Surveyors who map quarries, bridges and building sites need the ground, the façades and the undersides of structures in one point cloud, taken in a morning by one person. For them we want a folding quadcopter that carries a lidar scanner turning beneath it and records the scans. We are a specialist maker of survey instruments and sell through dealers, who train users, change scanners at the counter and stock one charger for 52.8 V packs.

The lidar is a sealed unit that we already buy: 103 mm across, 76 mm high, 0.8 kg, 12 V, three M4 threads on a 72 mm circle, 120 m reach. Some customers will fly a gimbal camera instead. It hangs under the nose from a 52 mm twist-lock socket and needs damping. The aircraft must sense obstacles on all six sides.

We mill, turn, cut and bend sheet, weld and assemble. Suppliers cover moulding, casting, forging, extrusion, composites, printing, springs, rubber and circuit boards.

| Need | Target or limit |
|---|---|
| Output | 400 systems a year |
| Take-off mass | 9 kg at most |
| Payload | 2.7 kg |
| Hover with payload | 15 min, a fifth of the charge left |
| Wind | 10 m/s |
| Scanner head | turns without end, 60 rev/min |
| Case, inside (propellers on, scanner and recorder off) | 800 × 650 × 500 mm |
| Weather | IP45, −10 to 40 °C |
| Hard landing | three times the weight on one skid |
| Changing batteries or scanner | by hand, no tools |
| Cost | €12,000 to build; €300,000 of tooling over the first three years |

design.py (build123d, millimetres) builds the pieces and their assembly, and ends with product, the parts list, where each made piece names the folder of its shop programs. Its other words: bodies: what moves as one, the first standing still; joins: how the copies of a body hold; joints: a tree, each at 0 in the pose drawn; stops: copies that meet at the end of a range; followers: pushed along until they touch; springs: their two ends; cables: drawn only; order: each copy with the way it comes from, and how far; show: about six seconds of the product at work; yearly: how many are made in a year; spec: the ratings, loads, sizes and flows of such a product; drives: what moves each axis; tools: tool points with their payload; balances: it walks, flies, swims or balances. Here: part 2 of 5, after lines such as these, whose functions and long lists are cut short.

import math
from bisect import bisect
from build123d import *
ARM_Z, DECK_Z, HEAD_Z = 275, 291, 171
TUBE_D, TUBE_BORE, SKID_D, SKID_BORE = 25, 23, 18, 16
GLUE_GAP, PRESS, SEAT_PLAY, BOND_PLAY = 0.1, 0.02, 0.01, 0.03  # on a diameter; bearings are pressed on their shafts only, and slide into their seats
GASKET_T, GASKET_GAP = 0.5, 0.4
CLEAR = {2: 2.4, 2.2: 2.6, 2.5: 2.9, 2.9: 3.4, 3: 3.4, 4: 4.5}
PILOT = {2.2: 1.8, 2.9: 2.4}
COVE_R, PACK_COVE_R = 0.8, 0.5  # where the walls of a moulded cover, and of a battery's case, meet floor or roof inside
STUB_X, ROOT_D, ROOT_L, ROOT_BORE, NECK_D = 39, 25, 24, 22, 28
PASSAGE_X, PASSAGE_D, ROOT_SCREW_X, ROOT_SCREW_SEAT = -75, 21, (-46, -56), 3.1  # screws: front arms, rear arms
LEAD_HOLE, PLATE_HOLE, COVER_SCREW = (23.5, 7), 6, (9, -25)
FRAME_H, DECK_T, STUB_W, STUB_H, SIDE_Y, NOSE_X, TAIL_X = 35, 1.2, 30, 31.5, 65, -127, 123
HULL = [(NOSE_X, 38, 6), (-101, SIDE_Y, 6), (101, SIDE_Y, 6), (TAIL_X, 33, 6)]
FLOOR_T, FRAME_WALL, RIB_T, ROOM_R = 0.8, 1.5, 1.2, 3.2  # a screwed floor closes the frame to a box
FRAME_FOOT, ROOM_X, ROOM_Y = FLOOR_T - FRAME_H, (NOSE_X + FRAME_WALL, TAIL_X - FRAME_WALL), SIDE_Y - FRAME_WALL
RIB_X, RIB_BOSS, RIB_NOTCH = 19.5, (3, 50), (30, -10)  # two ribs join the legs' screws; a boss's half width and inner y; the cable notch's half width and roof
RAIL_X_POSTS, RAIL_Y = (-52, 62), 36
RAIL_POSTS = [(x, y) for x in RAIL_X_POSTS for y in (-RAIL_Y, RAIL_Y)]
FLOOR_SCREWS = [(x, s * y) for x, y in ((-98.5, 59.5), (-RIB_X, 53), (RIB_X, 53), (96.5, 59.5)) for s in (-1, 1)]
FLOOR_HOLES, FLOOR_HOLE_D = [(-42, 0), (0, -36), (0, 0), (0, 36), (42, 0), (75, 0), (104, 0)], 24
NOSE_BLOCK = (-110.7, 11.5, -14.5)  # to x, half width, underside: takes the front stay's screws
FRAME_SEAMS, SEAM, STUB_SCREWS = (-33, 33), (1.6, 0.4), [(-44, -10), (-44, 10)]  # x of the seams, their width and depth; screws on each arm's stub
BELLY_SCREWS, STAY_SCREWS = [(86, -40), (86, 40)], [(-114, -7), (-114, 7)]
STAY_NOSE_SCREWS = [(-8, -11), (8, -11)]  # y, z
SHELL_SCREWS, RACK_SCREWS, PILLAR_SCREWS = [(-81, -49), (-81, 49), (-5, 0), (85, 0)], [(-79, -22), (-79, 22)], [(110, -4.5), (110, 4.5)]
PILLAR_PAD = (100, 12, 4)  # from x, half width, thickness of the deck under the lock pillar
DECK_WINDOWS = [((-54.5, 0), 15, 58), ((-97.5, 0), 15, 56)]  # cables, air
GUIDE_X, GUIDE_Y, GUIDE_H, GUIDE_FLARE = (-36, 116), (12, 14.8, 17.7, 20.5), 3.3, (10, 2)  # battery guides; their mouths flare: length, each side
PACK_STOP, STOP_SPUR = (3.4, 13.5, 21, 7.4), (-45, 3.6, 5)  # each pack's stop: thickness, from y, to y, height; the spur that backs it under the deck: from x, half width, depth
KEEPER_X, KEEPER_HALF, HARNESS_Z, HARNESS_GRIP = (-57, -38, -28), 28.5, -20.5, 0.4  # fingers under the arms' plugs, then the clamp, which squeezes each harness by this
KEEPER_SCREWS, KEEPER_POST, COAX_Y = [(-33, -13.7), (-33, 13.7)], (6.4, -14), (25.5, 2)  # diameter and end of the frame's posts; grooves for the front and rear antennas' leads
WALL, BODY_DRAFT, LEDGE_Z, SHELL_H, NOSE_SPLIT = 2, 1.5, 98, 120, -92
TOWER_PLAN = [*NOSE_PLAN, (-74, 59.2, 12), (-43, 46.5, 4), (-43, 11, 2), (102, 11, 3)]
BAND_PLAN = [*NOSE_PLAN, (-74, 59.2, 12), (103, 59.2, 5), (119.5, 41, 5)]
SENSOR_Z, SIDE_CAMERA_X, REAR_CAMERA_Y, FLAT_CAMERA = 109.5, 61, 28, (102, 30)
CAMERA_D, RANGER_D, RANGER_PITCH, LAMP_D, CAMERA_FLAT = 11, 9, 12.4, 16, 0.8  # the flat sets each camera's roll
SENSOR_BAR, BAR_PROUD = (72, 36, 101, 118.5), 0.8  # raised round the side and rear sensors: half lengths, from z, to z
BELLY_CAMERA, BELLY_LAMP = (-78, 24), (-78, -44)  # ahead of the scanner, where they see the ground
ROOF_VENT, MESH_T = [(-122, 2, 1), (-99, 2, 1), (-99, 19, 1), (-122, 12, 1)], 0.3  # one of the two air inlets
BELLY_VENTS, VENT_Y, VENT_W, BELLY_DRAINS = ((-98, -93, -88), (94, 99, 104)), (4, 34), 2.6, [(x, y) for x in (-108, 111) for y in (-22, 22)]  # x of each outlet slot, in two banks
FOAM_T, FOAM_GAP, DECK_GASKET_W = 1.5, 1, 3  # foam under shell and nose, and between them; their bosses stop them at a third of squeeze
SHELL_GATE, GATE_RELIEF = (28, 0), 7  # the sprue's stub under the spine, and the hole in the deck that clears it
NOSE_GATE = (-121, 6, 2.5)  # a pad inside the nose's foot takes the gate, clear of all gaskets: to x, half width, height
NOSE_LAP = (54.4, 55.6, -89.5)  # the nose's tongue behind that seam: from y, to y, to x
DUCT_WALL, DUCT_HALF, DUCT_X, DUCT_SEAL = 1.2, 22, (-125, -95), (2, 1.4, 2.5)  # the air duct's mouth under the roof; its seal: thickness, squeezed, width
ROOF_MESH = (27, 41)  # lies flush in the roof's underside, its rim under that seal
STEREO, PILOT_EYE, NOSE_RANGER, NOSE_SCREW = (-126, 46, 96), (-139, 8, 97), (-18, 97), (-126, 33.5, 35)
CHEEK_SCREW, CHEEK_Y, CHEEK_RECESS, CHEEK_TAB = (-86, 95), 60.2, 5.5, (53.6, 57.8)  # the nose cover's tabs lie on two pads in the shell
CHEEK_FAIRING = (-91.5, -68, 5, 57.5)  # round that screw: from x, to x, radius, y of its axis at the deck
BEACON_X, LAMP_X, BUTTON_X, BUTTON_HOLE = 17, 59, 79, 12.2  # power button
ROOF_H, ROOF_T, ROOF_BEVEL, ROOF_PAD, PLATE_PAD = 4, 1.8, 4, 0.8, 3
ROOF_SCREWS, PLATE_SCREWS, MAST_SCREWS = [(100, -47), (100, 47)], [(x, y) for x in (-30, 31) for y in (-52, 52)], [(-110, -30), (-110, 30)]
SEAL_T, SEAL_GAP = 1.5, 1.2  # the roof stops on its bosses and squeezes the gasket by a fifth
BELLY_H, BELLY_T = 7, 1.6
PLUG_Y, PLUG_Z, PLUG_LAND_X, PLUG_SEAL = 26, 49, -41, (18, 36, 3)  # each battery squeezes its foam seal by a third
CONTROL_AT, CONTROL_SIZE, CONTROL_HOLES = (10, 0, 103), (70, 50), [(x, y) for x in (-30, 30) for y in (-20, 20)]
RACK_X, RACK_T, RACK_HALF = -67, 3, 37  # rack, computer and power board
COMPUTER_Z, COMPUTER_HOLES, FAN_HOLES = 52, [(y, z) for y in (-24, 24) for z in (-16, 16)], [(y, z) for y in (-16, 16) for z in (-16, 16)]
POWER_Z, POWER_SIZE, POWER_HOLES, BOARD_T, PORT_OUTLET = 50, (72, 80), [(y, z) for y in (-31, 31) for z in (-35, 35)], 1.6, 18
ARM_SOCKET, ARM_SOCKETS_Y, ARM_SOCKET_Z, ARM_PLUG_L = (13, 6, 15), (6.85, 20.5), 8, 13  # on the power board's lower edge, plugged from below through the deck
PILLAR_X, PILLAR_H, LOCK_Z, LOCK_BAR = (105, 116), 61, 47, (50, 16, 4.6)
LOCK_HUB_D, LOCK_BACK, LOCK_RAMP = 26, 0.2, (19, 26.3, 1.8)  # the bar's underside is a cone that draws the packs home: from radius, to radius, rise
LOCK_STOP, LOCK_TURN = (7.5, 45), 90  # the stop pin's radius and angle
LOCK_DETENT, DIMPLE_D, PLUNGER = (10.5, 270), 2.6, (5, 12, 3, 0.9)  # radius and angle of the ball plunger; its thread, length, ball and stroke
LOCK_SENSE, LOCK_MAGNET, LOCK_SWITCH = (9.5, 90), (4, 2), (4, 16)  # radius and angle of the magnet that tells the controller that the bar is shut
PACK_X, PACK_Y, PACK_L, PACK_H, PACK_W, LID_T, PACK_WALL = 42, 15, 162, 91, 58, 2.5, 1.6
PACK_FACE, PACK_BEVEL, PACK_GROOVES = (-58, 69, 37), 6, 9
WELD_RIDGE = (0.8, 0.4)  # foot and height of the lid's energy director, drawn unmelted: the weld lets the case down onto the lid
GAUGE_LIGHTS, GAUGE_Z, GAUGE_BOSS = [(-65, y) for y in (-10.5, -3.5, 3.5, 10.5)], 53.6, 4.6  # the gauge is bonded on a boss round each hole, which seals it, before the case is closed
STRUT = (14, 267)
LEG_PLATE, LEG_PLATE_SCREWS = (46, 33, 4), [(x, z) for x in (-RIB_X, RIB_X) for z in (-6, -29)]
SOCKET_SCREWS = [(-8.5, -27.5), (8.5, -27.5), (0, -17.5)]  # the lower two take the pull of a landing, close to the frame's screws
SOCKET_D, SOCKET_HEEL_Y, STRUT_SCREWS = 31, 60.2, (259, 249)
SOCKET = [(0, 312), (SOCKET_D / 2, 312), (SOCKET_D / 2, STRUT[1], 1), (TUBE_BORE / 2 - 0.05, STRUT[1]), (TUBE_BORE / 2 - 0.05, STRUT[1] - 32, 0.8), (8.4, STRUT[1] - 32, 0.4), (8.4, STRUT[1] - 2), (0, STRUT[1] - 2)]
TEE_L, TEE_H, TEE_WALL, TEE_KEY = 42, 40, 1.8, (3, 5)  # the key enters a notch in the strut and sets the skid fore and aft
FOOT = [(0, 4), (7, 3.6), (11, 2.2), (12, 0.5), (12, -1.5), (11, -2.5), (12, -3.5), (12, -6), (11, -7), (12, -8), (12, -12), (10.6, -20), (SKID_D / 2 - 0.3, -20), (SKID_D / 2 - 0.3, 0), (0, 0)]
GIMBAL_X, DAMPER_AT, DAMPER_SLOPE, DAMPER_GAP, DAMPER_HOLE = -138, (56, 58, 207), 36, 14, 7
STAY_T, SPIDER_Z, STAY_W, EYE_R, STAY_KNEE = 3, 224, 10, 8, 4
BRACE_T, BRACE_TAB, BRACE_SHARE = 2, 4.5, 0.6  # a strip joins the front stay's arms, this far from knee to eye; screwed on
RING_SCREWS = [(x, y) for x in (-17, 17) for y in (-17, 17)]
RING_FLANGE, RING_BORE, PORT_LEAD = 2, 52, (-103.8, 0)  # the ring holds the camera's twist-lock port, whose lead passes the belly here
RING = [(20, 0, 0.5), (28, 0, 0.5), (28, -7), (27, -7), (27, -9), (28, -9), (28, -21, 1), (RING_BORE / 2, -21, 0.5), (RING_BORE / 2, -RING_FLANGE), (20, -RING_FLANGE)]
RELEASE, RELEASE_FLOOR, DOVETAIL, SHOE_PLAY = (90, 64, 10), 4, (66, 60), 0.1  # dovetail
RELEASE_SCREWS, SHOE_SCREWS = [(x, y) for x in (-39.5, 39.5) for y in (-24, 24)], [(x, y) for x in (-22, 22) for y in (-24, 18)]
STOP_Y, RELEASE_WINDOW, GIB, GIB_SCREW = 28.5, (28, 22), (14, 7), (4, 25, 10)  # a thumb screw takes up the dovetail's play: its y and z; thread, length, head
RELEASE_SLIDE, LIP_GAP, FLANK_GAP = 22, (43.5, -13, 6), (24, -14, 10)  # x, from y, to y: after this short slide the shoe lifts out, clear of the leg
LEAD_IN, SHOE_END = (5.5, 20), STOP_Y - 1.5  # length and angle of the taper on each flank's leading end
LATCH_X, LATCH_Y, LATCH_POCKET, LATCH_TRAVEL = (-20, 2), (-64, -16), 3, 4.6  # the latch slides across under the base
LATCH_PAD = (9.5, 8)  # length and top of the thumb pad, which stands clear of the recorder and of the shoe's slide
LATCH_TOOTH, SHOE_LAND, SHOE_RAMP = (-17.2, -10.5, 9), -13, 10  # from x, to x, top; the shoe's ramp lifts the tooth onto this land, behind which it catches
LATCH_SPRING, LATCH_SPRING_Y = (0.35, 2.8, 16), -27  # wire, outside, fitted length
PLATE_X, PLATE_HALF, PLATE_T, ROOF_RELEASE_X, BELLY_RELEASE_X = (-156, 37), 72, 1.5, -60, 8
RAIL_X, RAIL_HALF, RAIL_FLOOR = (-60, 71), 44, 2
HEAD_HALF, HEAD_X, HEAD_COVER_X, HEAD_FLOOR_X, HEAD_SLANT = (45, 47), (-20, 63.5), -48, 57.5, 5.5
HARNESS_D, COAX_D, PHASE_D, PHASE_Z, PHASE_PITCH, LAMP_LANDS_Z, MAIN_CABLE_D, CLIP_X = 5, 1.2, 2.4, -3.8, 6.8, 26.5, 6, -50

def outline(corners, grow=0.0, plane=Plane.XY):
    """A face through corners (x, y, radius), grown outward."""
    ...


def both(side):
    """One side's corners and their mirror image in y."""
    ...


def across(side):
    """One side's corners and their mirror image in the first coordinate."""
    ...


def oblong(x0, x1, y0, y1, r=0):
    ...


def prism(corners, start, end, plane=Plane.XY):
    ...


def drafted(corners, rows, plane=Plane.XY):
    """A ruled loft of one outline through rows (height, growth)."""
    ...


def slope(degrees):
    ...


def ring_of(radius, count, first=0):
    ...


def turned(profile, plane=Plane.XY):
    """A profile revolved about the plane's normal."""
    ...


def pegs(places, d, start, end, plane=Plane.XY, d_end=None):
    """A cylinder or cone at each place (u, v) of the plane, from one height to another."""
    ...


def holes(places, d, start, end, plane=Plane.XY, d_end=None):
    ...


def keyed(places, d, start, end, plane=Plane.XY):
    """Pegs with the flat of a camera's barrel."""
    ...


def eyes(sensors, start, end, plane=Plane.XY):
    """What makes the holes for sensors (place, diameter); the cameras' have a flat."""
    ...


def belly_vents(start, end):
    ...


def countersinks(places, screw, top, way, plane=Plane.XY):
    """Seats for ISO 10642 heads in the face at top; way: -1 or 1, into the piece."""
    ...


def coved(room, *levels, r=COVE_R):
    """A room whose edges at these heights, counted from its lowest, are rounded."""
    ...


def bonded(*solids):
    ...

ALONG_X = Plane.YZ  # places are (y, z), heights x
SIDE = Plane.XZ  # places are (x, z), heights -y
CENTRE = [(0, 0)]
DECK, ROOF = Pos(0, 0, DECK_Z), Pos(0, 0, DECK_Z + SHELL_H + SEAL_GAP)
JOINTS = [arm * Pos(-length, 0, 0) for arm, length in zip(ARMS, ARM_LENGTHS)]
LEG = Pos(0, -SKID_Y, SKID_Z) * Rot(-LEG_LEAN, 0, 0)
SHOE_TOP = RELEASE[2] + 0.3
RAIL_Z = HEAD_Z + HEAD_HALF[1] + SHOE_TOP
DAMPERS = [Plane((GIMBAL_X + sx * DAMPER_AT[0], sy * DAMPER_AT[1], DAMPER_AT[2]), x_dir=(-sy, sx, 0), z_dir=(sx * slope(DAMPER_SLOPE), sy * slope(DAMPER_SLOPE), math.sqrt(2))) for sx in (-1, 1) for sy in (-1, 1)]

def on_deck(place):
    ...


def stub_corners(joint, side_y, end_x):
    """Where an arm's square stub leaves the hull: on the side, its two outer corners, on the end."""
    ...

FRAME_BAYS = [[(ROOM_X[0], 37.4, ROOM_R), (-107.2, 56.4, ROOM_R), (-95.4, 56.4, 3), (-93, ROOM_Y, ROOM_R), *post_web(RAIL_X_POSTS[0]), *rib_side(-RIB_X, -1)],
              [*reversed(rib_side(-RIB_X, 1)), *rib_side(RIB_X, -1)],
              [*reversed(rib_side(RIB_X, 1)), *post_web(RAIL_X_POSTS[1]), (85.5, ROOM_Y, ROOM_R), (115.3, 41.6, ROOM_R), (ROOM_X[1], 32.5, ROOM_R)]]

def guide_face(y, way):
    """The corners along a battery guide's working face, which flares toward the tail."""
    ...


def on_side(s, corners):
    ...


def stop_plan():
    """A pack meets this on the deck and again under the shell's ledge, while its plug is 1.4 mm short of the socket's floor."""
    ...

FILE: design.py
def make_frame():
    (pad_x, pad_y, pad_t), (block_x, block_y, block_z), spur, rib = PILLAR_PAD, NOSE_BLOCK, STOP_SPUR[1], -RIB_X - RIB_T / 2
    plan = both([*reversed(stub_corners(JOINTS[1], SIDE_Y, NOSE_X)), *stub_corners(JOINTS[3], SIDE_Y, TAIL_X)])
    with BuildPart() as frame:
        add(prism(plan, -STUB_H, 0))
        add(prism(both(HULL), FRAME_FOOT, -STUB_H) & prism(plan, FRAME_FOOT, -STUB_H))
        add([prism(both(bay), FRAME_FOOT, -DECK_T) for bay in FRAME_BAYS], mode=Mode.SUBTRACT)
        add(prism(oblong(-RIB_X - 3, RIB_X + 3, -RIB_NOTCH[0], RIB_NOTCH[0]), FRAME_FOOT, RIB_NOTCH[1]), mode=Mode.SUBTRACT)
        for wall, tip, half, z in ((ROOM_X[0], block_x, block_y, block_z), (ROOM_X[1], pad_x, pad_y, -pad_t)):
            add(prism(both([(wall + math.copysign(0.5, wall), half + 4, 0), (wall, half + 4, 0), (wall, half, ROOM_R), (tip, half, 3)]), z, -DECK_T))
        add(pegs(BELLY_SCREWS + STAY_SCREWS, 6.4, FRAME_FOOT, -DECK_T))
        add(pegs(KEEPER_SCREWS, *KEEPER_POST, -DECK_T))
        for s in (-1, 1):
            add(prism(on_side(s, stop_plan()), 0, PACK_STOP[3]))
            add(Pos(0, s * KEEPER_SCREWS[1][1]) * prism(both([(STOP_SPUR[0], spur, 2), (rib, spur, ROOM_R), (rib, spur + 4, 0), (-RIB_X, spur + 4, 0)]), -STOP_SPUR[2], -DECK_T))
            for back, face, way in ((GUIDE_Y[0], GUIDE_Y[1], -1), (GUIDE_Y[3], GUIDE_Y[2], 1)):
                add(prism(on_side(s, [*guide_face(face, way), (GUIDE_X[1], back, 0), (GUIDE_X[0], back, 0)]), 0, GUIDE_H))
            holes(LEG_PLATE_SCREWS, 3, s * SIDE_Y, s * (SIDE_Y - 8), SIDE)
            add([prism(oblong(x - SEAM[0] / 2, x + SEAM[0] / 2, -FRAME_H, 1), s * SIDE_Y, s * (SIDE_Y - SEAM[1]), SIDE) for x in FRAME_SEAMS], mode=Mode.SUBTRACT)
        for (x, y), length, width in DECK_WINDOWS:
            add(prism(oblong(x - length / 2, x + length / 2, y - width / 2, y + width / 2, 5.5), -DECK_T, 0), mode=Mode.SUBTRACT)
        for k, joint in enumerate(JOINTS):
            plane, floor = on_deck(joint), -STUB_X - ROOT_L - 0.5
            seat = [(0, -STUB_X), (ROOT_D / 2 + 0.5, -STUB_X), (ROOT_D / 2, -STUB_X - 0.5), (ROOT_D / 2, floor), (PASSAGE_D / 2, floor), (PASSAGE_D / 2, PASSAGE_X), (0, PASSAGE_X)]
            add(turned(seat, on_deck(joint * Location(ALONG_X))), mode=Mode.SUBTRACT)
            holes([(ROOT_SCREW_X[k // 2], 0)], 3, -20, -8, plane)
            holes(STUB_SCREWS, 2, DECK_Z - ARM_Z, DECK_Z - ARM_Z - 5.5, plane)
        holes(RAIL_POSTS, 4, FRAME_FOOT, 12 - FRAME_H)
        holes(KEEPER_SCREWS, 3, KEEPER_POST[1], KEEPER_POST[1] + 9)
        holes(BELLY_SCREWS + STAY_SCREWS + FLOOR_SCREWS, 3, FRAME_FOOT, 9 - FRAME_H)
        holes(SHELL_SCREWS + RACK_SCREWS + PILLAR_SCREWS, CLEAR[3], -pad_t, 0)
        holes([SHELL_GATE], GATE_RELIEF, -DECK_T, 0)
        holes(STAY_NOSE_SCREWS, 3, NOSE_X, NOSE_X + 9, ALONG_X)
    return frame.part


def harness_grooves():
    """Keeper and clamp close on each lead."""
    rows = [(y, HARNESS_D - HARNESS_GRIP) for y in ARM_SOCKETS_Y] + [(y, COAX_D - 0.1) for y in COAX_Y]
    half = lambda d: [(0, KEEPER_X[1]), (d / 2 + 0.5, KEEPER_X[1]), (d / 2, KEEPER_X[1] + 1.5), (d / 2, KEEPER_X[2] - 1.5), (d / 2 + 0.5, KEEPER_X[2]), (0, KEEPER_X[2])]
    return [Pos(0, s * y, HARNESS_Z) * turned(half(d), ALONG_X) for y, d in rows for s in (-1, 1)]


def make_plug_keeper():
    """Its fingers pass between the harnesses and stand under the shoulders of the four arm plugs."""
    (tip, x0, x1), top, slot = KEEPER_X, ARM_SOCKET_Z - ARM_PLUG_L - 0.1, HARNESS_D / 2 + 0.3
    with BuildPart() as keeper:
        add(prism([(tip, top, 0), (x1, top, 0), (x1, HARNESS_Z, 0), (x0, HARNESS_Z, 0), (x0, top - 3, 3), (tip, top - 3, 1)], -KEEPER_HALF, KEEPER_HALF, SIDE))
        add([prism(oblong(tip - 5, tip + 8, y - slot, y + slot, 2.5), top, top - 4) for y in ARM_OUTLETS] + harness_grooves(), mode=Mode.SUBTRACT)
        holes(KEEPER_SCREWS, KEEPER_POST[0] + 0.5, top, KEEPER_POST[1])
        holes(KEEPER_SCREWS, CLEAR[3], top, HARNESS_Z)
    return keeper.part


def make_harness_clamp():
    with BuildPart() as clamp:
        add(prism(oblong(*KEEPER_X[1:], -KEEPER_HALF, KEEPER_HALF), HARNESS_Z - 5.5, HARNESS_Z))
        add(harness_grooves(), mode=Mode.SUBTRACT)
        holes(KEEPER_SCREWS, CLEAR[3], HARNESS_Z, HARNESS_Z - 5.5)
        holes(KEEPER_SCREWS, 6.2, HARNESS_Z - 3.5, HARNESS_Z - 5.5)
    return clamp.part


def make_floor_plate():
    (x, y), slots, reach = BELLY_CAMERA, BELLY_VENTS[0], VENT_Y[1]
    with BuildPart() as floor:
        add(prism(both(HULL), 0, FLOOR_T))
        add([prism(oblong(x - 6.2, x + 6.2, -12.2, 12.2, 2), 0, FLOOR_T), prism(oblong(PORT_LEAD[0] - 4, slots[-1] - 4, 12 - reach, reach - 12, 5), 0, FLOOR_T)], mode=Mode.SUBTRACT)  # ranger, air
        for places, d in (([(x, -y), (x, y)], CAMERA_D + 1.5), ([BELLY_LAMP], LAMP_D + 1.5), (FLOOR_HOLES, FLOOR_HOLE_D), (RAIL_POSTS, CLEAR[4]), (BELLY_SCREWS + STAY_SCREWS + FLOOR_SCREWS, CLEAR[3])):
            holes(places, d, 0, FLOOR_T)
    return floor.part


def flare(z):
    """How far the covers' draft has carried them outward at that height."""
    return z * slope(BODY_DRAFT)


def flared(plan, z0, z1, inset=0.0):
    return drafted(both(plan), [(z0, flare(z0) - inset), (z1, flare(z1) - inset)])


def shell_skin(inset=0.0):
    """Tower, spine and sensor band, or the room that lies so far inside them."""
    return bonded(flared(TOWER_PLAN, FOAM_GAP + inset, LEDGE_Z + inset, inset), flared(BAND_PLAN, LEDGE_Z + inset, SHELL_H, inset))


BAND_Y, BAND_X = BAND_PLAN[2][1] + flare(SENSOR_Z), BAND_PLAN[-1][0] + flare(SENSOR_Z)
SIDE_EYES = [((x, SENSOR_Z), CAMERA_D) for x in (-SIDE_CAMERA_X, SIDE_CAMERA_X)] + [((x, SENSOR_Z), RANGER_D) for x in (-RANGER_PITCH / 2, RANGER_PITCH / 2)]
REAR_EYES = [((y, SENSOR_Z), CAMERA_D) for y in (-REAR_CAMERA_Y, REAR_CAMERA_Y)] + SIDE_EYES[2:]
ROOF_EYES, BELLY_EYES = ([((x, s * y), d) for s in (-1, 1) for y, d in ((apart, CAMERA_D), (RANGER_PITCH / 2, RANGER_D))] for x, apart in (FLAT_CAMERA, BELLY_CAMERA))
LOCK_PIN, LOCK_BALL, LOCK_EYE = (ring_of(radius, 1, angle)[0] for radius, angle in (LOCK_STOP, LOCK_DETENT, LOCK_SENSE))
SWITCH_AT = (LOCK_EYE[0], LOCK_Z + LOCK_EYE[1])
PLUG_WINDOWS = [oblong(s * PLUG_Y - 5, s * PLUG_Y + 5, PLUG_Z - 14, PLUG_Z + 14, 2) for s in (-1, 1)]
PLUG_LANDS = [oblong(s * PLUG_Y - PLUG_SEAL[0] / 2, s * PLUG_Y + PLUG_SEAL[0] / 2, PLUG_Z - PLUG_SEAL[1] / 2, PLUG_Z + PLUG_SEAL[1] / 2, 6) for s in (-1, 1)]
BOSS_TOP = SHELL_H + SEAL_GAP + ROOF_H - ROOF_T


def cheek_fairing(s):
    x0, x1, r, y = CHEEK_FAIRING
    return Pos(0, s * (y - r / 2 + flare(CHEEK_SCREW[1]) + 1), CHEEK_SCREW[1]) * turned([(0, x0), (r, x0, 1), (r, x1 - 9), (r - 1.5, x1), (0, x1)], ALONG_X)


def make_body_shell():
    floor, (side, rear, low, high) = LEDGE_Z + WALL, SENSOR_BAR
    control = [(CONTROL_AT[0] + x, y) for x, y in CONTROL_HOLES]
    with BuildPart() as shell:
        add(shell_skin())
        add(bonded(coved(flared(TOWER_PLAN, FOAM_GAP + WALL, SHELL_H, WALL), 0), coved(flared(BAND_PLAN, floor, SHELL_H, WALL), 0)), mode=Mode.SUBTRACT)
        add(prism(oblong(-140, NOSE_SPLIT, -70, 70), -1, SHELL_H + 1), mode=Mode.SUBTRACT)
        add(prism(oblong(-100, -46, -39.5, 39.5, 4), -1, FOAM_GAP + WALL + 0.5), mode=Mode.SUBTRACT)
        add(pegs(SHELL_SCREWS, 6, FOAM_GAP + WALL, 9, d_end=5.6) + pegs([*SHELL_SCREWS, SHELL_GATE], 6, 0, FOAM_GAP))
        holes(SHELL_SCREWS, PILOT[2.9] + 0.1, 0, 9, d_end=PILOT[2.9] - 0.1)
        add(pegs(control, 4.8, floor, CONTROL_AT[2], d_end=4.6))
        holes(control, PILOT[2.2], CONTROL_AT[2], LEDGE_Z)
        add(pegs(ROOF_SCREWS + PLATE_SCREWS, 6.8, floor, BOSS_TOP, d_end=5.8))
        holes(ROOF_SCREWS + PLATE_SCREWS, PILOT[2.9] + 0.1, BOSS_TOP, BOSS_TOP - 11, d_end=PILOT[2.9] - 0.15)
        holes(ROOF_SCREWS + PLATE_SCREWS, 3.8, LEDGE_Z, BOSS_TOP - 13, d_end=3.2)
        for s in (-1, 1):
            for face, way in ((GUIDE_Y[1], -1), (GUIDE_Y[2], 1)):
                add(drafted(on_side(s, [*guide_face(face + way * 0.1, way), *reversed(guide_face(face + way * 1.5, way))]), [(LEDGE_Z - GUIDE_H + 0.3, 0), (LEDGE_Z, 0.1)]))
            add(drafted(on_side(s, stop_plan()), [(LEDGE_Z - PACK_STOP[3], -0.07), (LEDGE_Z, 0)]).cut(shell_skin(WALL / 2)))
            add(cheek_fairing(-s).cut(shell_skin(WALL / 2)))
            add(drafted(oblong(-side, side, low, high, 4), [(s * (BAND_Y - 1), 0.4), (s * (BAND_Y + BAR_PROUD), -0.4)], SIDE))
            add(eyes(SIDE_EYES, s * (BAND_Y - 4), s * (BAND_Y + 2), SIDE), mode=Mode.SUBTRACT)
            pad = oblong(CHEEK_SCREW[0] - 2.5, CHEEK_SCREW[0] + 2.5, -s * (CHEEK_TAB[1] + 0.04), -s * CHEEK_Y)
            add(drafted(pad, [(30, 0.6), (CHEEK_SCREW[1] + 3, -0.03)]) & shell_skin(WALL / 2))
            holes([CHEEK_SCREW], CLEAR[2.2], s * 56, s * CHEEK_Y, SIDE)
            holes([CHEEK_SCREW], CHEEK_RECESS, s * CHEEK_Y, s * 65, SIDE)
        add(drafted(oblong(-rear, rear, low, high, 4), [(BAND_X - 1, 0.4), (BAND_X + BAR_PROUD, -0.4)], ALONG_X))
        add(eyes(REAR_EYES, BAND_X - 4, BAND_X + 2, ALONG_X), mode=Mode.SUBTRACT)
        holes([SWITCH_AT], LOCK_SWITCH[0] + GLUE_GAP, PILLAR_X[0] - 5, PILLAR_X[0], ALONG_X)
        add([prism(land, PLUG_LAND_X - 1.8, PLUG_LAND_X, ALONG_X) for land in PLUG_LANDS])
        add([prism(window, -47, -40, ALONG_X) for window in PLUG_WINDOWS], mode=Mode.SUBTRACT)
    return shell.part


def make_plug_seal():
    width, height, thick = PLUG_SEAL
    with BuildPart() as seal:
        with BuildSketch():
            RectangleRounded(width, height, 6)
            RectangleRounded(width - 8, height - 8, 2, mode=Mode.SUBTRACT)
        extrude(amount=thick)
    return seal.part


def nose_skin(inset=0.0):
    return flared(BAND_PLAN, FOAM_GAP - inset, SHELL_H + inset, inset) & prism(oblong(-150, NOSE_SPLIT - FOAM_GAP + inset, -70, 70), -5, SHELL_H + 5)


NOSE_FACE = NOSE_X - flare(NOSE_RANGER[1])


def make_nose_cover(drilled=True):
    hoods, screws = ([(s * y, z) for s in (-1, 1)] for _, y, z in (STEREO, NOSE_SCREW))
    rangers = [(NOSE_RANGER[0], NOSE_RANGER[1] + s * RANGER_PITCH / 2) for s in (-1, 1)]
    within, (inner, outer, tip) = flared(BAND_PLAN, 0, SHELL_H, WALL - 0.1), NOSE_LAP
    lap = lambda s, y: [(s * (v + flare(z)), z, 0) for v, z in ((inner, 4), (y, 4), (y, SHELL_H - 2), (inner, SHELL_H - 2))]
    with BuildPart() as nose:
        add(nose_skin())
        add(pegs(hoods, 17, STEREO[0], -98, ALONG_X, 21))
        add(pegs([PILOT_EYE[1:]], 25, PILOT_EYE[0], NOSE_X - 1, ALONG_X, 29))
        add(drafted(oblong(NOSE_RANGER[0] - 7, NOSE_RANGER[0] + 7, NOSE_RANGER[1] - 13.5, NOSE_RANGER[1] + 13.5, 6.9), [(NOSE_FACE - 2.2, -0.6), (NOSE_X - 1, 0.6)], ALONG_X))
        add(pegs(screws, 9, NOSE_SCREW[0] + 0.2, -117, ALONG_X, 9.6))
        add(nose_skin(WALL), mode=Mode.SUBTRACT)
        add([boss & within for boss in pegs(screws, 9.6, NOSE_X - 1, RACK_X - 50, ALONG_X, 9.2)])
        for s in (-1, 1):
            add(drafted(oblong(s * CHEEK_TAB[0], s * CHEEK_TAB[1], CHEEK_SCREW[1] - 5, CHEEK_SCREW[1] + 5), [(-104, 0.2), (CHEEK_SCREW[0] + 4, -0.05)], ALONG_X) & within)
            add([drafted(lap(s, outer + 1), [(-100, 0.1), (NOSE_SPLIT - FOAM_GAP, 0)], ALONG_X) & within, drafted(lap(s, outer), [(NOSE_SPLIT - FOAM_GAP, 0), (tip, -0.08)], ALONG_X)])
        if drilled:
            holes([CHEEK_SCREW], PILOT[2.2], -CHEEK_Y, CHEEK_Y, SIDE)
        add(drafted(oblong(-NOSE_GATE[1], NOSE_GATE[1], FOAM_GAP, FOAM_GAP + NOSE_GATE[2]), [(NOSE_X + WALL / 2, 0), (NOSE_GATE[0], -0.05)], ALONG_X))
        add(keyed(hoods, CAMERA_D + GLUE_GAP, STEREO[0], STEREO[0] + 3, ALONG_X), mode=Mode.SUBTRACT)
        holes(hoods, CAMERA_D + 1.5, STEREO[0] + 3, -100, ALONG_X, CAMERA_D + 3.5)
        add(keyed([PILOT_EYE[1:]], 20 + GLUE_GAP, PILOT_EYE[0], PILOT_EYE[0] + 3, ALONG_X), mode=Mode.SUBTRACT)
        holes([PILOT_EYE[1:]], 21, PILOT_EYE[0] + 3, NOSE_X + 2, ALONG_X, 23)
        holes(rangers, RANGER_D + GLUE_GAP, NOSE_FACE - 3, NOSE_X + 2, ALONG_X)
        holes(screws, 6.4, NOSE_SCREW[0] - 3, RACK_X - 52, ALONG_X, 6)
        holes(screws, CLEAR[3], RACK_X - 52, RACK_X - 50, ALONG_X)
    return nose.part


def roof_skin(inset=0.0):
    edge = flare(SHELL_H) - 1.2 * inset
    return drafted(both(BAND_PLAN), [(0, edge), (1, edge - 0.05), (ROOF_H - inset, edge - ROOF_BEVEL * (ROOF_H - 1 - inset) / (ROOF_H - 1))])

def make_roof_cover():
    top = ROOF_H + ROOF_PAD
    with BuildPart() as roof:
        add(roof_skin())
        add(drafted(both([(-95, 25.8, 3), (-44, 34, 20), (-20, 24, 10), (88, 24, 3)]), [(ROOF_H, 0), (top, -1)]))
        add(pegs(PLATE_SCREWS + MAST_SCREWS, 9, ROOF_H, ROOF_H + PLATE_PAD, d_end=8))
        add(roof_skin(ROOF_T), mode=Mode.SUBTRACT)
        lip = both([(-88, BAND_PLAN[2][1] - 1.2, 0), (-74, BAND_PLAN[2][1], 12), *BAND_PLAN[3:]])
        inside = flare(SHELL_H) - WALL - 0.5
        add(drafted(lip, [(-2.5, inside), (0.5, inside + 0.4), (2.5, inside + 0.1)]).cut(drafted(lip, [(-2.5, inside - 1), (2.5, inside - 1.15)]), prism(oblong(-100, -80, -70, 70), -3, 3)))
        for s in (-1, 1):
            for x0, x1 in ((-22, 22), (39, 80)):
                add(drafted([(x0, s * 54, 1), (x1, s * 54, 1), (x1 - 7, s * 34, 1), (x0 + 7, s * 34, 1)], [(ROOF_H - 0.6, -0.6), (ROOF_H, 0)]), mode=Mode.SUBTRACT)
        add([prism(on_side(s, ROOF_VENT), 0, top) for s in (-1, 1)] + eyes([*ROOF_EYES, ((BEACON_X, 0), LAMP_D), ((LAMP_X, 0), LAMP_D)], 0, top), mode=Mode.SUBTRACT)
        mesh = oblong((sum(DUCT_X) - ROOF_MESH[0]) / 2, (sum(DUCT_X) + ROOF_MESH[0]) / 2, -ROOF_MESH[1] / 2, ROOF_MESH[1] / 2)
        add(drafted(mesh, [(ROOF_H - ROOF_T, 0.2), (ROOF_H - ROOF_T + MESH_T, 0.1)]), mode=Mode.SUBTRACT)
        holes([(BUTTON_X, 0)], BUTTON_HOLE, 0, top)
        holes(ROOF_SCREWS + PLATE_SCREWS + MAST_SCREWS, CLEAR[3], 0, ROOF_H + PLATE_PAD)
    return roof.part


def make_roof_gasket():
    """Lies on the rims of shell and nose."""
    with BuildPart() as gasket:
        with BuildSketch():
            add(outline(both(BAND_PLAN), flare(SHELL_H)))
            add(outline(both(BAND_PLAN), flare(SHELL_H) - WALL), mode=Mode.SUBTRACT)
        extrude(amount=SEAL_T)
    return gasket.part


def make_deck_gasket():
    with BuildPart() as gasket:
        with BuildSketch():
            add(outline(both(TOWER_PLAN)))
            add(outline(both(TOWER_PLAN), -DECK_GASKET_W), mode=Mode.SUBTRACT)
        extrude(amount=FOAM_T)
    return gasket.part


def make_nose_gasket():
    """Lies on one upright rim of the shell."""
    with BuildPart() as gasket:
        with BuildSketch():
            Rectangle(WALL, SHELL_H - FOAM_GAP - 0.4)
        extrude(amount=FOAM_T)
    return gasket.part


def belly_skin(inset=0.0):
    """A shallow pan with a scallop for each leg socket."""
    plan = [(x, y, r + 1.5 * inset) for x, y, r in HULL]
    pan = drafted(both(plan), [(inset - BELLY_H, -0.45 * inset - BELLY_H + 1.2), (-1.2 + 0.4 * inset, -inset - 0.26), (0, -inset - 0.2)])
    return (coved(pan, 0) if inset == BELLY_T else pan).cut(*(drafted(oblong(-16.3, 16.3, s * (SOCKET_HEEL_Y - 0.3), s * 75, 1), [(-BELLY_H - 1, inset + 0.2), (1, inset)]) for s in (-1, 1)))


def make_belly_cover():
    with BuildPart() as belly:
        add(belly_skin())
        add(belly_skin(BELLY_T), mode=Mode.SUBTRACT)
        add(pegs(BELLY_SCREWS + STAY_SCREWS, 7, BELLY_T - BELLY_H, 0, d_end=6.6))
        holes(BELLY_SCREWS + STAY_SCREWS, CLEAR[3] + 0.2, 0, -BELLY_H, d_end=CLEAR[3])
        holes(RAIL_POSTS, 10, -BELLY_H, 0)
        holes([PORT_LEAD], PLATE_HOLE, -BELLY_H, 0)
        holes(BELLY_DRAINS, 2, -BELLY_H, 0)
        add(belly_vents(-BELLY_H, 0) + eyes([*BELLY_EYES, (BELLY_LAMP, LAMP_D)], -BELLY_H, 0), mode=Mode.SUBTRACT)
    return belly.part


def make_lock_pillar():
    with BuildPart() as pillar:
        add(prism([(-8, 0, 0), (8, 0, 0), (8, PILLAR_H, 6), (-8, PILLAR_H, 6)], *PILLAR_X, ALONG_X))
        add(prism(oblong(-4.5, 4.5, 12, LOCK_Z - 16, 4.4), *PILLAR_X, ALONG_X), mode=Mode.SUBTRACT)
        for (y, z), d in (((0, 0), 4), (LOCK_PIN, 3 - PRESS), (LOCK_BALL, PLUNGER[0]), (LOCK_EYE, CLEAR[4])):
            holes([(y, LOCK_Z + z)], d, *PILLAR_X, ALONG_X)
        holes(PILLAR_SCREWS, 3, 0, 8)
    return pillar.part


LOCK_FACE = PACK_X + PACK_L / 2 + 0.1 - PILLAR_X[1]
LOCK_TOP = LOCK_FACE + LOCK_BAR[2]
LOCK_BLANK = [(0, LOCK_BACK), (LOCK_HUB_D / 2, LOCK_BACK, 0.4), (LOCK_HUB_D / 2, LOCK_FACE), (LOCK_RAMP[0], LOCK_FACE), (LOCK_RAMP[1], LOCK_FACE + LOCK_RAMP[2]), (LOCK_RAMP[1], LOCK_TOP), (0, LOCK_TOP)]
DIMPLES = [ring_of(LOCK_DETENT[0], 1, LOCK_DETENT[1] - turn)[0] for turn in (0, LOCK_TURN)]


def make_lock_bar():
    """The ball clicks into a dimple when it is shut and when it is open. The screw's head takes the batteries' push."""
    (length, width, _), (radius, angle) = LOCK_BAR, LOCK_STOP
    with BuildPart() as bar:
        add(turned(LOCK_BLANK))
        with BuildSketch(Plane.XY.offset(LOCK_FACE)):
            Circle(length)
            RectangleRounded(length, width, 5, mode=Mode.SUBTRACT)
        extrude(amount=LOCK_TOP, mode=Mode.SUBTRACT)
        with BuildSketch(Plane.XY.offset(LOCK_BACK)):
            with BuildLine(mode=Mode.PRIVATE) as slot:
                CenterArc((0, 0), radius, angle - LOCK_TURN, LOCK_TURN)
            SlotArc(slot.line.edge(), 3.1)
        extrude(amount=4, mode=Mode.SUBTRACT)
        holes(DIMPLES, DIMPLE_D, LOCK_BACK, LOCK_BACK + DIMPLE_D / 2 - 0.1, d_end=0.2)
        holes([LOCK_EYE], LOCK_MAGNET[0] + GLUE_GAP, LOCK_BACK, LOCK_BACK + LOCK_MAGNET[1] + 0.2)
        holes(CENTRE, 5.1, 0, 6)
        holes(CENTRE, 9.5, 6, LOCK_TOP)
    return bar.part


# ---- Bent sheet. A piece is a base and flanges; each flange leaves the base to the left of its line a to b
def flange_plane(a, b, angle, t):
    """The bend's axis and the plane of the flange beyond it, for an inside radius of one thickness."""
    along = (Vector(*b) - Vector(*a)).normalized()
    axis = Axis(Vector(*a, 2 * t if angle > 0 else -t), along * math.copysign(1, angle))
    normal = Vector(0, 0, 1).rotate(Axis((0, 0, 0), axis.direction), abs(angle))
    return axis, Plane(axis.position - normal * axis.position.Z, x_dir=along, z_dir=normal)


def folded(sheet):
    t = sheet["t"]
    parts = [prism(sheet["base"], 0, t).cut(*(peg for u, v, d in sheet["holes"] for peg in pegs([(u, v)], d, 0, t)), *(prism(w, 0, t) for w in sheet.get("windows", ())))]
    for a, b, angle, corners, eyes in sheet["flanges"]:
        axis, plane = flange_plane(a, b, angle, t)
        parts.append(Solid.revolve(Face(Wire.make_polygon([(*a, 0), (*b, 0), (*b, t), (*a, t)])), abs(angle), axis))
        parts.append(prism(corners, 0, t, plane).cut(*(peg for u, v, d in eyes for peg in pegs([(u, v)], d, 0, t, plane))))
    return bonded(*parts)


def damper_arm(base, seat, root):
    """The flange that leaves the base plane near root and ends in an eye on the seat plane."""
    eye, normal = base.to_local_coords(seat.origin), base.to_local_coords(base.origin + seat.z_dir)
    level = Vector(normal.X, normal.Y).normalized()
    angle = math.copysign(math.degrees(math.acos(normal.Z)), eye.Z)
    out = level * -math.copysign(1, angle)
    along = Vector(out.Y, -out.X)
    root = Vector(*root)
    root += level * (normal.dot(eye - root) / normal.dot(level)) - out * (STAY_T * (2 if angle > 0 else 1) * slope(abs(angle) / 2))
    a, b = ((p.X, p.Y) for p in (root - along * (STAY_W / 2), root + along * (STAY_W / 2)))
    end = flange_plane(a, b, angle, STAY_T)[1].to_local_coords(eye)
    knee = Vector(STAY_W / 2, STAY_KNEE)
    run = (Vector(end.X, end.Y) - knee).normalized()
    side = Vector(run.Y, -run.X)
    tip = [Vector(end.X, end.Y) + run * u + side * v for u, v in ((-13, 3.5), (-6, EYE_R), (EYE_R, EYE_R), (EYE_R, -EYE_R), (-6, -EYE_R), (-13, -3.5))]
    skew = STAY_W / 2 * run.X / (1 + run.Y)
    corners = [(0, 0, 0), (STAY_W, 0, 0), (STAY_W, knee.Y - skew, 0), *((p.X, p.Y, r) for p, r in zip(tip, (4, 4, EYE_R - 0.2, EYE_R - 0.2, 4, 4))), (0, knee.Y + skew, 0)]
    return a, b, angle, corners, [(end.X, end.Y, DAMPER_HOLE)]


def edge_of(flange):
    return [(*flange[0], 0), (*flange[1], 0)]


def braced(arm):
    """A damper's arm with the tapped hole for the brace."""
    *flange, [(u, v, d)] = arm
    hole = Vector(STAY_W / 2, STAY_KNEE) * (1 - BRACE_SHARE) + Vector(u, v) * BRACE_SHARE
    return *flange, [(u, v, d), (hole.X, hole.Y, 2)]


def brace_tab(seat, s):
    """The brace's end, bent down to lie under an arm."""
    out, angle = Vector(-1, s).normalized(), math.radians(DAMPER_SLOPE)
    root, along = seat.position - out * (2 * BRACE_T * math.sin(angle) + BRACE_TAB * math.cos(angle)), Vector(out.Y, -out.X)
    a, b = ((p.X, p.Y) for p in (root - along * (STAY_W / 2), root + along * (STAY_W / 2)))
    return a, b, -DAMPER_SLOPE, [(0, 0, 0), (STAY_W, 0, 0), (STAY_W, 2 * BRACE_TAB, 3), (0, 2 * BRACE_TAB, 3)], [(STAY_W / 2, BRACE_TAB, CLEAR[2])]


def with_knee(tab, length=7):
    """A tab's root, and the straight run behind it that lies on the brake's die."""
    a, b = (Vector(*p) for p in tab[:2])
    back = (b - a).normalized().cross(Vector(0, 0, length))
    return [(p.X, p.Y, 0) for p in (a + back, a, b, b + back)]


FRONT_STAY_AT = Plane((NOSE_X, 0, DECK_Z), x_dir=(0, -1, 0), z_dir=(-1, 0, 0))
REAR_STAY_AT = Plane((GIMBAL_X, 0, DECK_Z - FRAME_H - BELLY_H - STAY_T))
SPIDER_AT = Plane((GIMBAL_X, 0, SPIDER_Z))
front_arms = [braced(damper_arm(FRONT_STAY_AT, DAMPERS[k].offset(DAMPER_GAP / 2), (u, -20))) for k, u in ((0, 20), (1, -20))]
rear_arms = [damper_arm(REAR_STAY_AT, DAMPERS[k].offset(DAMPER_GAP / 2), (23, v)) for k, v in ((3, 25), (2, -25))]
spider_arms = [damper_arm(SPIDER_AT, DAMPERS[k].offset(-DAMPER_GAP / 2 - STAY_T), (27 * sx, 29 * sy)) for k, sx, sy in ((1, -1, 1), (3, 1, 1), (2, 1, -1), (0, -1, -1))]
FRONT_STAY = {"t": STAY_T, "flanges": front_arms, "holes": [(y, z, CLEAR[3]) for y, z in STAY_NOSE_SCREWS],
              "base": [(32, -4, 3), *edge_of(front_arms[0]), (10, -16, 2), (-10, -16, 2), *edge_of(front_arms[1]), (-32, -4, 3)]}
REAR_STAY = {"t": STAY_T, "flanges": rear_arms, "holes": [(x - GIMBAL_X, y, CLEAR[3]) for x, y in STAY_SCREWS],
             "base": [(13, 21, 2), *edge_of(rear_arms[0]), (31, 13, 2), (31, -13, 2), *edge_of(rear_arms[1]), (13, -21, 2)]}
SPIDER = {"t": STAY_T, "flanges": spider_arms, "holes": [(0, 0, 36), *((x, y, CLEAR[3]) for x, y in RING_SCREWS)], "base": [c for arm in spider_arms for c in edge_of(arm)]}
BRACE_SEATS = [Location(FRONT_STAY_AT) * Location(flange_plane(*arm[:3], STAY_T)[1]) * Pos(*arm[4][1][:2]) for arm in front_arms]
BRACE_Z = BRACE_SEATS[0].position.Z + BRACE_T * (1 - 2 * math.cos(math.radians(DAMPER_SLOPE))) + BRACE_TAB * math.sin(math.radians(DAMPER_SLOPE))
brace_tabs = [brace_tab(seat, s) for seat, s in zip(BRACE_SEATS, (-1, 1))]
BRACE = {"t": BRACE_T, "flanges": brace_tabs, "holes": [], "base": [c for tab in brace_tabs for c in with_knee(tab)]}

RACK_AT = Plane((RACK_X + RACK_T, 0, 0), x_dir=(0, -1, 0), z_dir=(-1, 0, 0))
RACK_ENDS = (2 * RACK_T, BOSS_TOP - 2 * RACK_T)
rack_reach = lambda x: RACK_X - RACK_T - x
RACK = {"t": RACK_T, "base": oblong(-RACK_HALF, RACK_HALF, *RACK_ENDS), "windows": [oblong(-25, 25, 80, 113, 5), oblong(-17, 17, 34, 72, 5)],
        "holes": [*((y, COMPUTER_Z + z, 3) for y, z in COMPUTER_HOLES), *((y, POWER_Z + z, 3) for y, z in POWER_HOLES), *((s * NOSE_SCREW[1], NOSE_SCREW[2], 3) for s in (-1, 1))],
        "flanges": [((RACK_HALF, RACK_ENDS[0]), (-RACK_HALF, RACK_ENDS[0]), 90, [(0, 0, 0), (2 * RACK_HALF, 0, 0), (2 * RACK_HALF, 15, 4), (0, 15, 4)], [(RACK_HALF + y, rack_reach(x), 3) for x, y in RACK_SCREWS]),
                    ((-RACK_HALF, RACK_ENDS[1]), (RACK_HALF, RACK_ENDS[1]), 90, [(0, 0, 0), (2 * RACK_HALF, 0, 0), (2 * RACK_HALF - 1.5, 45, 4), (2 * RACK_HALF - 13, 45, 4), (2 * RACK_HALF - 15, 12, 5), (15, 12, 5), (13, 45, 4), (1.5, 45, 4)],
                     [(RACK_HALF + y, rack_reach(x), 3) for x, y in MAST_SCREWS])]}


def make_rack():
    with BuildPart() as rack:
        add(folded(RACK))
    return rack.part


def make_front_stay():
    with BuildPart() as stay:
        add(folded(FRONT_STAY))
    return stay.part


def make_stay_brace():
    with BuildPart() as brace:
        add(folded(BRACE))
    return brace.part


def make_rear_stay():
    with BuildPart() as stay:
        add(folded(REAR_STAY))
    return stay.part


def make_spider():
    with BuildPart() as spider:
        add(folded(SPIDER))
    return spider.part


def make_gimbal_ring():
    with BuildPart() as ring:
        add(turned(RING))
        holes(RING_SCREWS, CLEAR[3], 0, -RING_FLANGE)
    return ring.part


SINK_L, SINK_BASE, SINK_H, FAN_T = 48, 2.5, 15, 10
SINK_SECTION = across([(1, SINK_H, 0.4), (1, SINK_BASE, 0.8), *(c for u in (4.7, 9.7) for c in ((u - 0.7, SINK_BASE, 0.8), (u - 0.7, SINK_H, 0.4), (u + 0.7, SINK_H, 0.4), (u + 0.7, SINK_BASE, 0.8))),
                       (13.5, SINK_BASE, 0.8), (13.5, SINK_H, 0.4), (18.5, SINK_H, 0.4), (18.5, SINK_BASE, 0.8), (28, SINK_BASE, 0.4), (28, 0, 0.4)])


def make_heat_sink():
    with BuildPart() as sink:
        add(prism(SINK_SECTION, -SINK_L / 2, SINK_L / 2, SIDE))
        holes(COMPUTER_HOLES, CLEAR[3], 0, SINK_BASE)
        holes(FAN_HOLES, 3, SINK_H, SINK_H - 8)
    return sink.part


FAN_X, DUCT_TOP = RACK_X - 6 - SINK_H - FAN_T, BOSS_TOP - DUCT_SEAL[1]
DUCT_SUMP = (-102, COMPUTER_Z - 26)
DUCT = [(FAN_X, DUCT_SUMP[1], 0), (FAN_X, 74, 0), (-92, 80, 0), (-92, 112, 0), (DUCT_X[1], DUCT_TOP, 0), (DUCT_X[0], DUCT_TOP, 0), (DUCT_X[0], 116, 0), (-112, 108, 0), (-112, 83, 0), (-119, 74, 0), (-119, 30, 0), (-106, DUCT_SUMP[1], 0)]
DUCT_MOUTH = oblong(*DUCT_X, -DUCT_HALF, DUCT_HALF)


def make_air_duct():
    """The fan draws only outside air, from the roof's inlets down past the pilot's camera. Drops fall into the sump and drain through the deck's window."""
    screws = [(y, COMPUTER_Z + z) for y, z in FAN_HOLES]
    with BuildPart() as duct:
        add(prism(DUCT, -DUCT_HALF, DUCT_HALF, SIDE))
        extrude(outline(DUCT, -DUCT_WALL, SIDE), DUCT_HALF - DUCT_WALL, both=True, mode=Mode.SUBTRACT)
        add(pegs(screws, 8.4, FAN_X, DUCT[-2][0], ALONG_X))
        extrude(outline(DUCT_MOUTH, -DUCT_SEAL[2], Plane.XY.offset(DUCT_TOP)), 2 * DUCT_WALL, both=True, mode=Mode.SUBTRACT)
        holes([(0, COMPUTER_Z)], 36, FAN_X, FAN_X - DUCT_WALL, ALONG_X)
        holes(screws, 6.2, FAN_X - DUCT_WALL, DUCT[-2][0], ALONG_X)
        holes(screws, CLEAR[3], FAN_X, FAN_X - DUCT_WALL, ALONG_X)
        holes([(DUCT_SUMP[0], 12)], 2.5, DUCT_SUMP[1], DUCT_SUMP[1] + DUCT_WALL)
    return duct.part


def make_duct_seal():
    with BuildPart() as seal:
        with BuildSketch():
            add(outline(DUCT_MOUTH))
            add(outline(DUCT_MOUTH, -DUCT_SEAL[2]), mode=Mode.SUBTRACT)
        extrude(amount=DUCT_SEAL[0])
    return seal.part


# ---- Flight batteries
CASE_Z = LID_T + WELD_RIDGE[1]


def pack_skin(inset=0.0):
    x0, x1, half = PACK_FACE
    rim, shoulder = (oblong(-PACK_L / 2, PACK_L / 2, -PACK_H / 2, PACK_H / 2, r) for r in (4, 4 + inset / 2))
    levels = [outline(rim, -inset, Plane.XY.offset(CASE_Z)), outline(shoulder, -inset - 0.8, Plane.XY.offset(PACK_W - PACK_BEVEL - 0.7 * inset)),
              outline(oblong(x0, x1, -half, half, 2 + inset / 2), -0.2 * inset, Plane.XY.offset(PACK_W - inset))]
    return Solid.make_loft([level.outer_wire() for level in levels], ruled=True)


PLUG_BODY = (30, 2 * (PLUG_Y - PACK_Y - LID_T))


def plug_notch(start=-PACK_L / 2 - 3):
    return drafted(oblong(start, -PACK_L / 2 + 4, -PLUG_BODY[0] / 2, PLUG_BODY[0] / 2), [(CASE_Z, 0.3), (CASE_Z + PLUG_BODY[1] + GLUE_GAP, 0.05)])


def make_battery_case():
    x0, x1, _ = PACK_FACE
    with BuildPart() as case:
        add(pack_skin())
        add(coved(pack_skin(PACK_WALL), 1, 2, r=PACK_COVE_R), mode=Mode.SUBTRACT)
        add(plug_notch(), mode=Mode.SUBTRACT)
        for k in range(PACK_GROOVES):
            y = (k - (PACK_GROOVES - 1) / 2) * 7.5
            add(drafted(oblong(x0 + 4, x1 - 4, y - 0.7, y + 0.7), [(PACK_W - 0.35, -0.2), (PACK_W, 0)]), mode=Mode.SUBTRACT)
        add([boss & pack_skin(PACK_WALL / 2) for boss in pegs(GAUGE_LIGHTS, GAUGE_BOSS, GAUGE_Z, PACK_W, d_end=GAUGE_BOSS + 0.4)])
        holes(GAUGE_LIGHTS, 2.1, GAUGE_Z, PACK_W)
        holes(GAUGE_LIGHTS, 2.9, GAUGE_Z, GAUGE_Z + 0.6, d_end=2.1)
    return case.part


def make_battery_lid():
    """Its top and bottom edges stand proud of the case and run in the guides. The lip locates the case over the weld's ridge; the plug is potted into the gap of both."""
    rim = oblong(-PACK_L / 2, PACK_L / 2, -PACK_H / 2, PACK_H / 2, 4)
    with BuildPart() as lid:
        add(prism(oblong(-PACK_L / 2, PACK_L / 2, 0.2 - PLUG_Z, PLUG_Z - 0.2, 4), 0, LID_T))
        lip = drafted(rim, [(LID_T, -PACK_WALL - 0.1), (LID_T + 2, -PACK_WALL - 0.2)]).cut(drafted(rim, [(LID_T, -PACK_WALL - 1.4), (LID_T + 2, -PACK_WALL - 1.3)]))
        add(lip.cut(prism(oblong(-PACK_L, -PACK_L / 2 + 6, -18, 18), 0, 6)))
        outer, inner = (drafted(rim, [(LID_T, s * WELD_RIDGE[0] / 2 - PACK_WALL / 2), (CASE_Z, s * 0.08 - PACK_WALL / 2)]) for s in (1, -1))
        add(outer.cut(inner, prism(oblong(-PACK_L, -PACK_L / 2 + 6, -PLUG_BODY[0] / 2 - 0.1, PLUG_BODY[0] / 2 + 0.1), 0, 6)))
    return lid.part


# ---- Legs
def on_leg(plane):
    """A plane of the body, seen from the left leg."""
    return Plane(LEG.inverse() * DECK * Location(plane))


def make_leg_plate():
    width, height, thick = LEG_PLATE
    with BuildPart() as plate:
        add(prism(oblong(-width / 2, width / 2, -FRAME_H, height - FRAME_H, 2), 0, thick))
        holes(LEG_PLATE_SCREWS, CLEAR[3], 0, thick)
        holes(SOCKET_SCREWS, CLEAR[4], 0, thick)
        countersinks(SOCKET_SCREWS, 4, 0, 1)
    return plate.part


def make_leg_socket():
    """Its back lies on the leg plate, and the step under it takes the frame's weight."""
    back = SIDE_Y + LEG_PLATE[2]
    with BuildPart() as socket:
        add(turned(SOCKET))
        add(prism(oblong(-30, 30, -FRAME_H, 30), 20, back, on_leg(SIDE)), mode=Mode.SUBTRACT)
        add(prism(oblong(-30, 30, -60, 0), 20, SOCKET_HEEL_Y, on_leg(SIDE)), mode=Mode.SUBTRACT)
        add(prism(oblong(-30, 30, LEG_PLATE[1] - FRAME_H, 30), 20, 100, on_leg(SIDE)), mode=Mode.SUBTRACT)
        holes(SOCKET_SCREWS, 4, back, back + 8.2, on_leg(SIDE))
        holes([(0, z) for z in STRUT_SCREWS], 3, 5, 12, SIDE)
    return socket.part


def tee_bores():
    """Skid bore from each end, and the strut's socket with its shoulder and key; all have draft."""
    skid = [peg for s in (-1, 1) for peg in pegs(CENTRE, SKID_D + GLUE_GAP, 0, s * TEE_L / 2, ALONG_X, SKID_D + 0.5)]
    socket = turned([(0, 0), (7, 0), (7.6, 7), (11, STRUT[0]), (TUBE_D / 2 + 0.05, STRUT[0]), (TUBE_D / 2 + 0.3, TEE_H), (0, TEE_H)])
    return *skid, socket.cut(drafted(oblong(11.1, TUBE_D, -TEE_KEY[0] / 2, TEE_KEY[0] / 2), [(STRUT[0], 0), (STRUT[0] + TEE_KEY[1], -0.1)]))


def make_tee():
    r, stem = SKID_D / 2 + TEE_WALL + 0.1, TUBE_D / 2 + TEE_WALL
    with BuildPart() as tee:
        add(turned([(0, -TEE_L / 2), (r, -TEE_L / 2, 0.4), (r, TEE_L / 2, 0.4), (0, TEE_L / 2)], ALONG_X))
        add(turned([(0, 0), (r - 1, 0), (stem, STRUT[0] - 2), (stem, TEE_H, 0.4), (0, TEE_H)]))
        add(prism(across([(TEE_L / 2 - 1.5, r - 1, 0), (TEE_L / 2 - 1.5, r, 0), (stem + 0.3, r + 1.5, 4), (stem - 0.5, r + 11, 0)]), -1.2, 1.2, SIDE))
        add(list(tee_bores()), mode=Mode.SUBTRACT)
    return tee.part


def make_foot():
    with BuildPart() as foot:
        add(turned(FOOT))
    return foot.part


# ---- Scanner mounts
def dovetail(play, top):
    width, angle = DOVETAIL
    return across([(width / 2 - play, RELEASE_FLOOR, 0), (width / 2 - play - (top - RELEASE_FLOOR) / slope(angle), top, 0)])


LATCH_SEAT_X = LATCH_X[1] + LATCH_SPRING[2]


def make_release_base():
    (length, width, height), (x, y) = RELEASE, RELEASE_WINDOW
    pocket_x, spring_r = LATCH_X[1] + LATCH_TRAVEL, LATCH_POCKET / 2
    channel = [(pocket_x, 6, 0), (pocket_x, spring_r, 0), (LATCH_SEAT_X - 3, spring_r, 0), (LATCH_SEAT_X - 3, 3.2, 1.4), (LATCH_SEAT_X, 3.2, 1.4)]
    with BuildPart() as base:
        add(prism(oblong(-length / 2, length / 2, -width / 2, width / 2, 2), 0, height))
        add(prism(dovetail(0, height), -width, width, SIDE), mode=Mode.SUBTRACT)
        add(prism(oblong(-x, x, -y, y, 5.5), 0, height), mode=Mode.SUBTRACT)
        add(prism(oblong(-LIP_GAP[0], *LIP_GAP, 5.2), RELEASE_FLOOR, height), mode=Mode.SUBTRACT)
        add(Pos(0, LATCH_SPRING_Y) * prism(both([(LATCH_X[0], 6, 0), *channel]), 0, LATCH_POCKET), mode=Mode.SUBTRACT)
        holes(RELEASE_SCREWS, 3, 0, height)
        holes([GIB], GIB_SCREW[0], -length / 2, -x, ALONG_X)
        holes([(0, STOP_Y)], 3 - PRESS, 0, RELEASE_FLOOR)
    return base.part


# Where each flank's taper starts, at the foot of the dovetail; x points out of the shoe, y along the taper for s = 1 and against it for s = -1.
TAPERS = [(s, Pos(s * (DOVETAIL[0] / 2 - SHOE_PLAY), end - LEAD_IN[0]) * Rot(0, 0, 90 * (1 - s) + s * LEAD_IN[1])) for end in (FLANK_GAP[1], SHOE_END) for s in (-1, 1)]


def make_release_shoe():
    side, catch, ramp = 0.4 - LATCH_TOOTH[0], LATCH_Y[1] + 0.1, RELEASE_SLIDE - RELEASE_WINDOW[1] - 0.5
    window = [(side, -25, 5.5), (side, 20, 5.5), (-side, 20, 5.5), (-side, ramp, 1.6), (SHOE_LAND, ramp - SHOE_RAMP, 1), (SHOE_LAND, catch, 0), (-side, catch, 1.6), (-side, -25, 1.6)]
    beside_flank = [(0, RELEASE_FLOOR, 0), (10, RELEASE_FLOOR, 0), (10, SHOE_TOP, 0), ((RELEASE_FLOOR - SHOE_TOP) / slope(DOVETAIL[1]), SHOE_TOP, 0)]
    with BuildPart() as shoe:
        add(prism(dovetail(SHOE_PLAY, SHOE_TOP), -SHOE_END, RELEASE[1] / 2, SIDE))
        add([place * prism(beside_flank, 2 * s, -9 * s, SIDE) for s, place in TAPERS], mode=Mode.SUBTRACT)
        add(prism(window, 0, SHOE_TOP), mode=Mode.SUBTRACT)
        for s in (-1, 1):
            add(prism(oblong(s * FLANK_GAP[0], s * RELEASE[0], *FLANK_GAP[1:], 5.2), RELEASE_FLOOR, SHOE_TOP), mode=Mode.SUBTRACT)
        holes(SHOE_SCREWS, CLEAR[3], RELEASE_FLOOR, SHOE_TOP)
        holes(SHOE_SCREWS, 6, RELEASE_FLOOR, RELEASE_FLOOR + 3.3)
    return shoe.part


def make_release_latch():
    """Its tooth catches in the shoe's window, and a thumb on its pad lets go; after the first millimetre the shoe's land holds it back. Tab and heel straddle the base's edge, which guides it."""
    (x0, x1, top), (y0, y1), foot, heel = LATCH_TOOTH, LATCH_Y, LATCH_POCKET - 0.1, 0.1 - RELEASE_WINDOW[1]
    plan = lambda end, r: [(LATCH_X[0], y0, 2.5), (LATCH_X[1], y0, 2.5), (LATCH_X[1], end, r), (LATCH_X[0], end, r)]
    with BuildPart() as latch:
        add([prism(plan(y1, 0), 0.1, RELEASE_FLOOR - 0.15), prism(plan(y0 + LATCH_PAD[0], 2.5), 0.1, LATCH_PAD[1])])
        add(prism(oblong(*LATCH_X, -RELEASE[1] / 2 - 0.1, heel), foot, top), mode=Mode.SUBTRACT)
        add(prism([(x0, heel, 1.5), (x1, heel, 0), (x1, y1, 0), (x0, y1, 1.5)], foot, top))
    return latch.part


def make_latch_spring():
    wire, outside, length = LATCH_SPRING
    with BuildPart() as spring:
        add(make_sleeve(outside - 2 * wire, outside, length))
    return spring.part


def make_roof_plate():
    """Carries the recorder, and keeps the rain off the roof's vents."""
    x0, x1 = PLATE_X
    with BuildPart() as plate:
        add(prism(both([(x0 + 9, 14, 3), (x0, 14, 2), (x0, PLATE_HALF, 4), (x1, PLATE_HALF, 4), (x1, 18, 3), (BEACON_X - 14, 18, 6)]), 0, PLATE_T))
        add(prism(oblong(ROOF_RELEASE_X - RELEASE_WINDOW[0], ROOF_RELEASE_X + RELEASE_WINDOW[0], -RELEASE_WINDOW[1], RELEASE_WINDOW[1], 5), 0, PLATE_T), mode=Mode.SUBTRACT)
        holes(PLATE_SCREWS + MAST_SCREWS + [(ROOF_RELEASE_X + x, y) for x, y in RELEASE_SCREWS], CLEAR[3], 0, PLATE_T)
    return plate.part


def make_belly_rail():
    (x0, x1), (x, y), inner = RAIL_X, RELEASE_WINDOW, RAIL_Y - 5.2
    top = DECK_Z - FRAME_H - RAIL_Z
    blocks = top - BELLY_H - 0.4
    with BuildPart() as rail:
        add(prism(both([(x0, RAIL_HALF, 3), (x0 + 16, RAIL_HALF, 2), (x0 + 19, RAIL_HALF - 3, 5.5), (x1 - 20, RAIL_HALF - 3, 5.5), (x1 - 17, RAIL_HALF, 2), (x1, RAIL_HALF, 3)]), 0, blocks))
        add(prism(both([(x0 - 6, inner, 0), (x0 + 14, inner, 3), (x0 + 14, RAIL_HALF - 4.5, 5.2), (x1 - 15, RAIL_HALF - 4.5, 5.2), (x1 - 15, inner, 3), (x1 + 6, inner, 0)]), RAIL_FLOOR, top), mode=Mode.SUBTRACT)
        add([prism(oblong(BELLY_RELEASE_X - x, BELLY_RELEASE_X + x, -y, y, 5.5), 0, RAIL_FLOOR), prism(oblong(44, x1 - 7, -17, 17, 5.5), 0, RAIL_FLOOR)], mode=Mode.SUBTRACT)
        add(pegs(RAIL_POSTS, 9, blocks, top))
        holes(RAIL_POSTS, CLEAR[4], 0, top)
        holes(RAIL_POSTS, 7.6, 0, top - 12)
        holes([(BELLY_RELEASE_X + x, y) for x, y in RELEASE_SCREWS], CLEAR[3], 0, RAIL_FLOOR)
    return rail.part


# ---- Scanner head
HEAD_SECTION = oblong(-HEAD_HALF[0], HEAD_HALF[0], -HEAD_HALF[1], HEAD_HALF[1], 4)
HEAD_END = Plane((HEAD_X[1], 0, 0), x_dir=(0, 1, 0), z_dir=(1, 0, -slope(HEAD_SLANT)))
COVER_FACE = HEAD_X[0] - GASKET_GAP
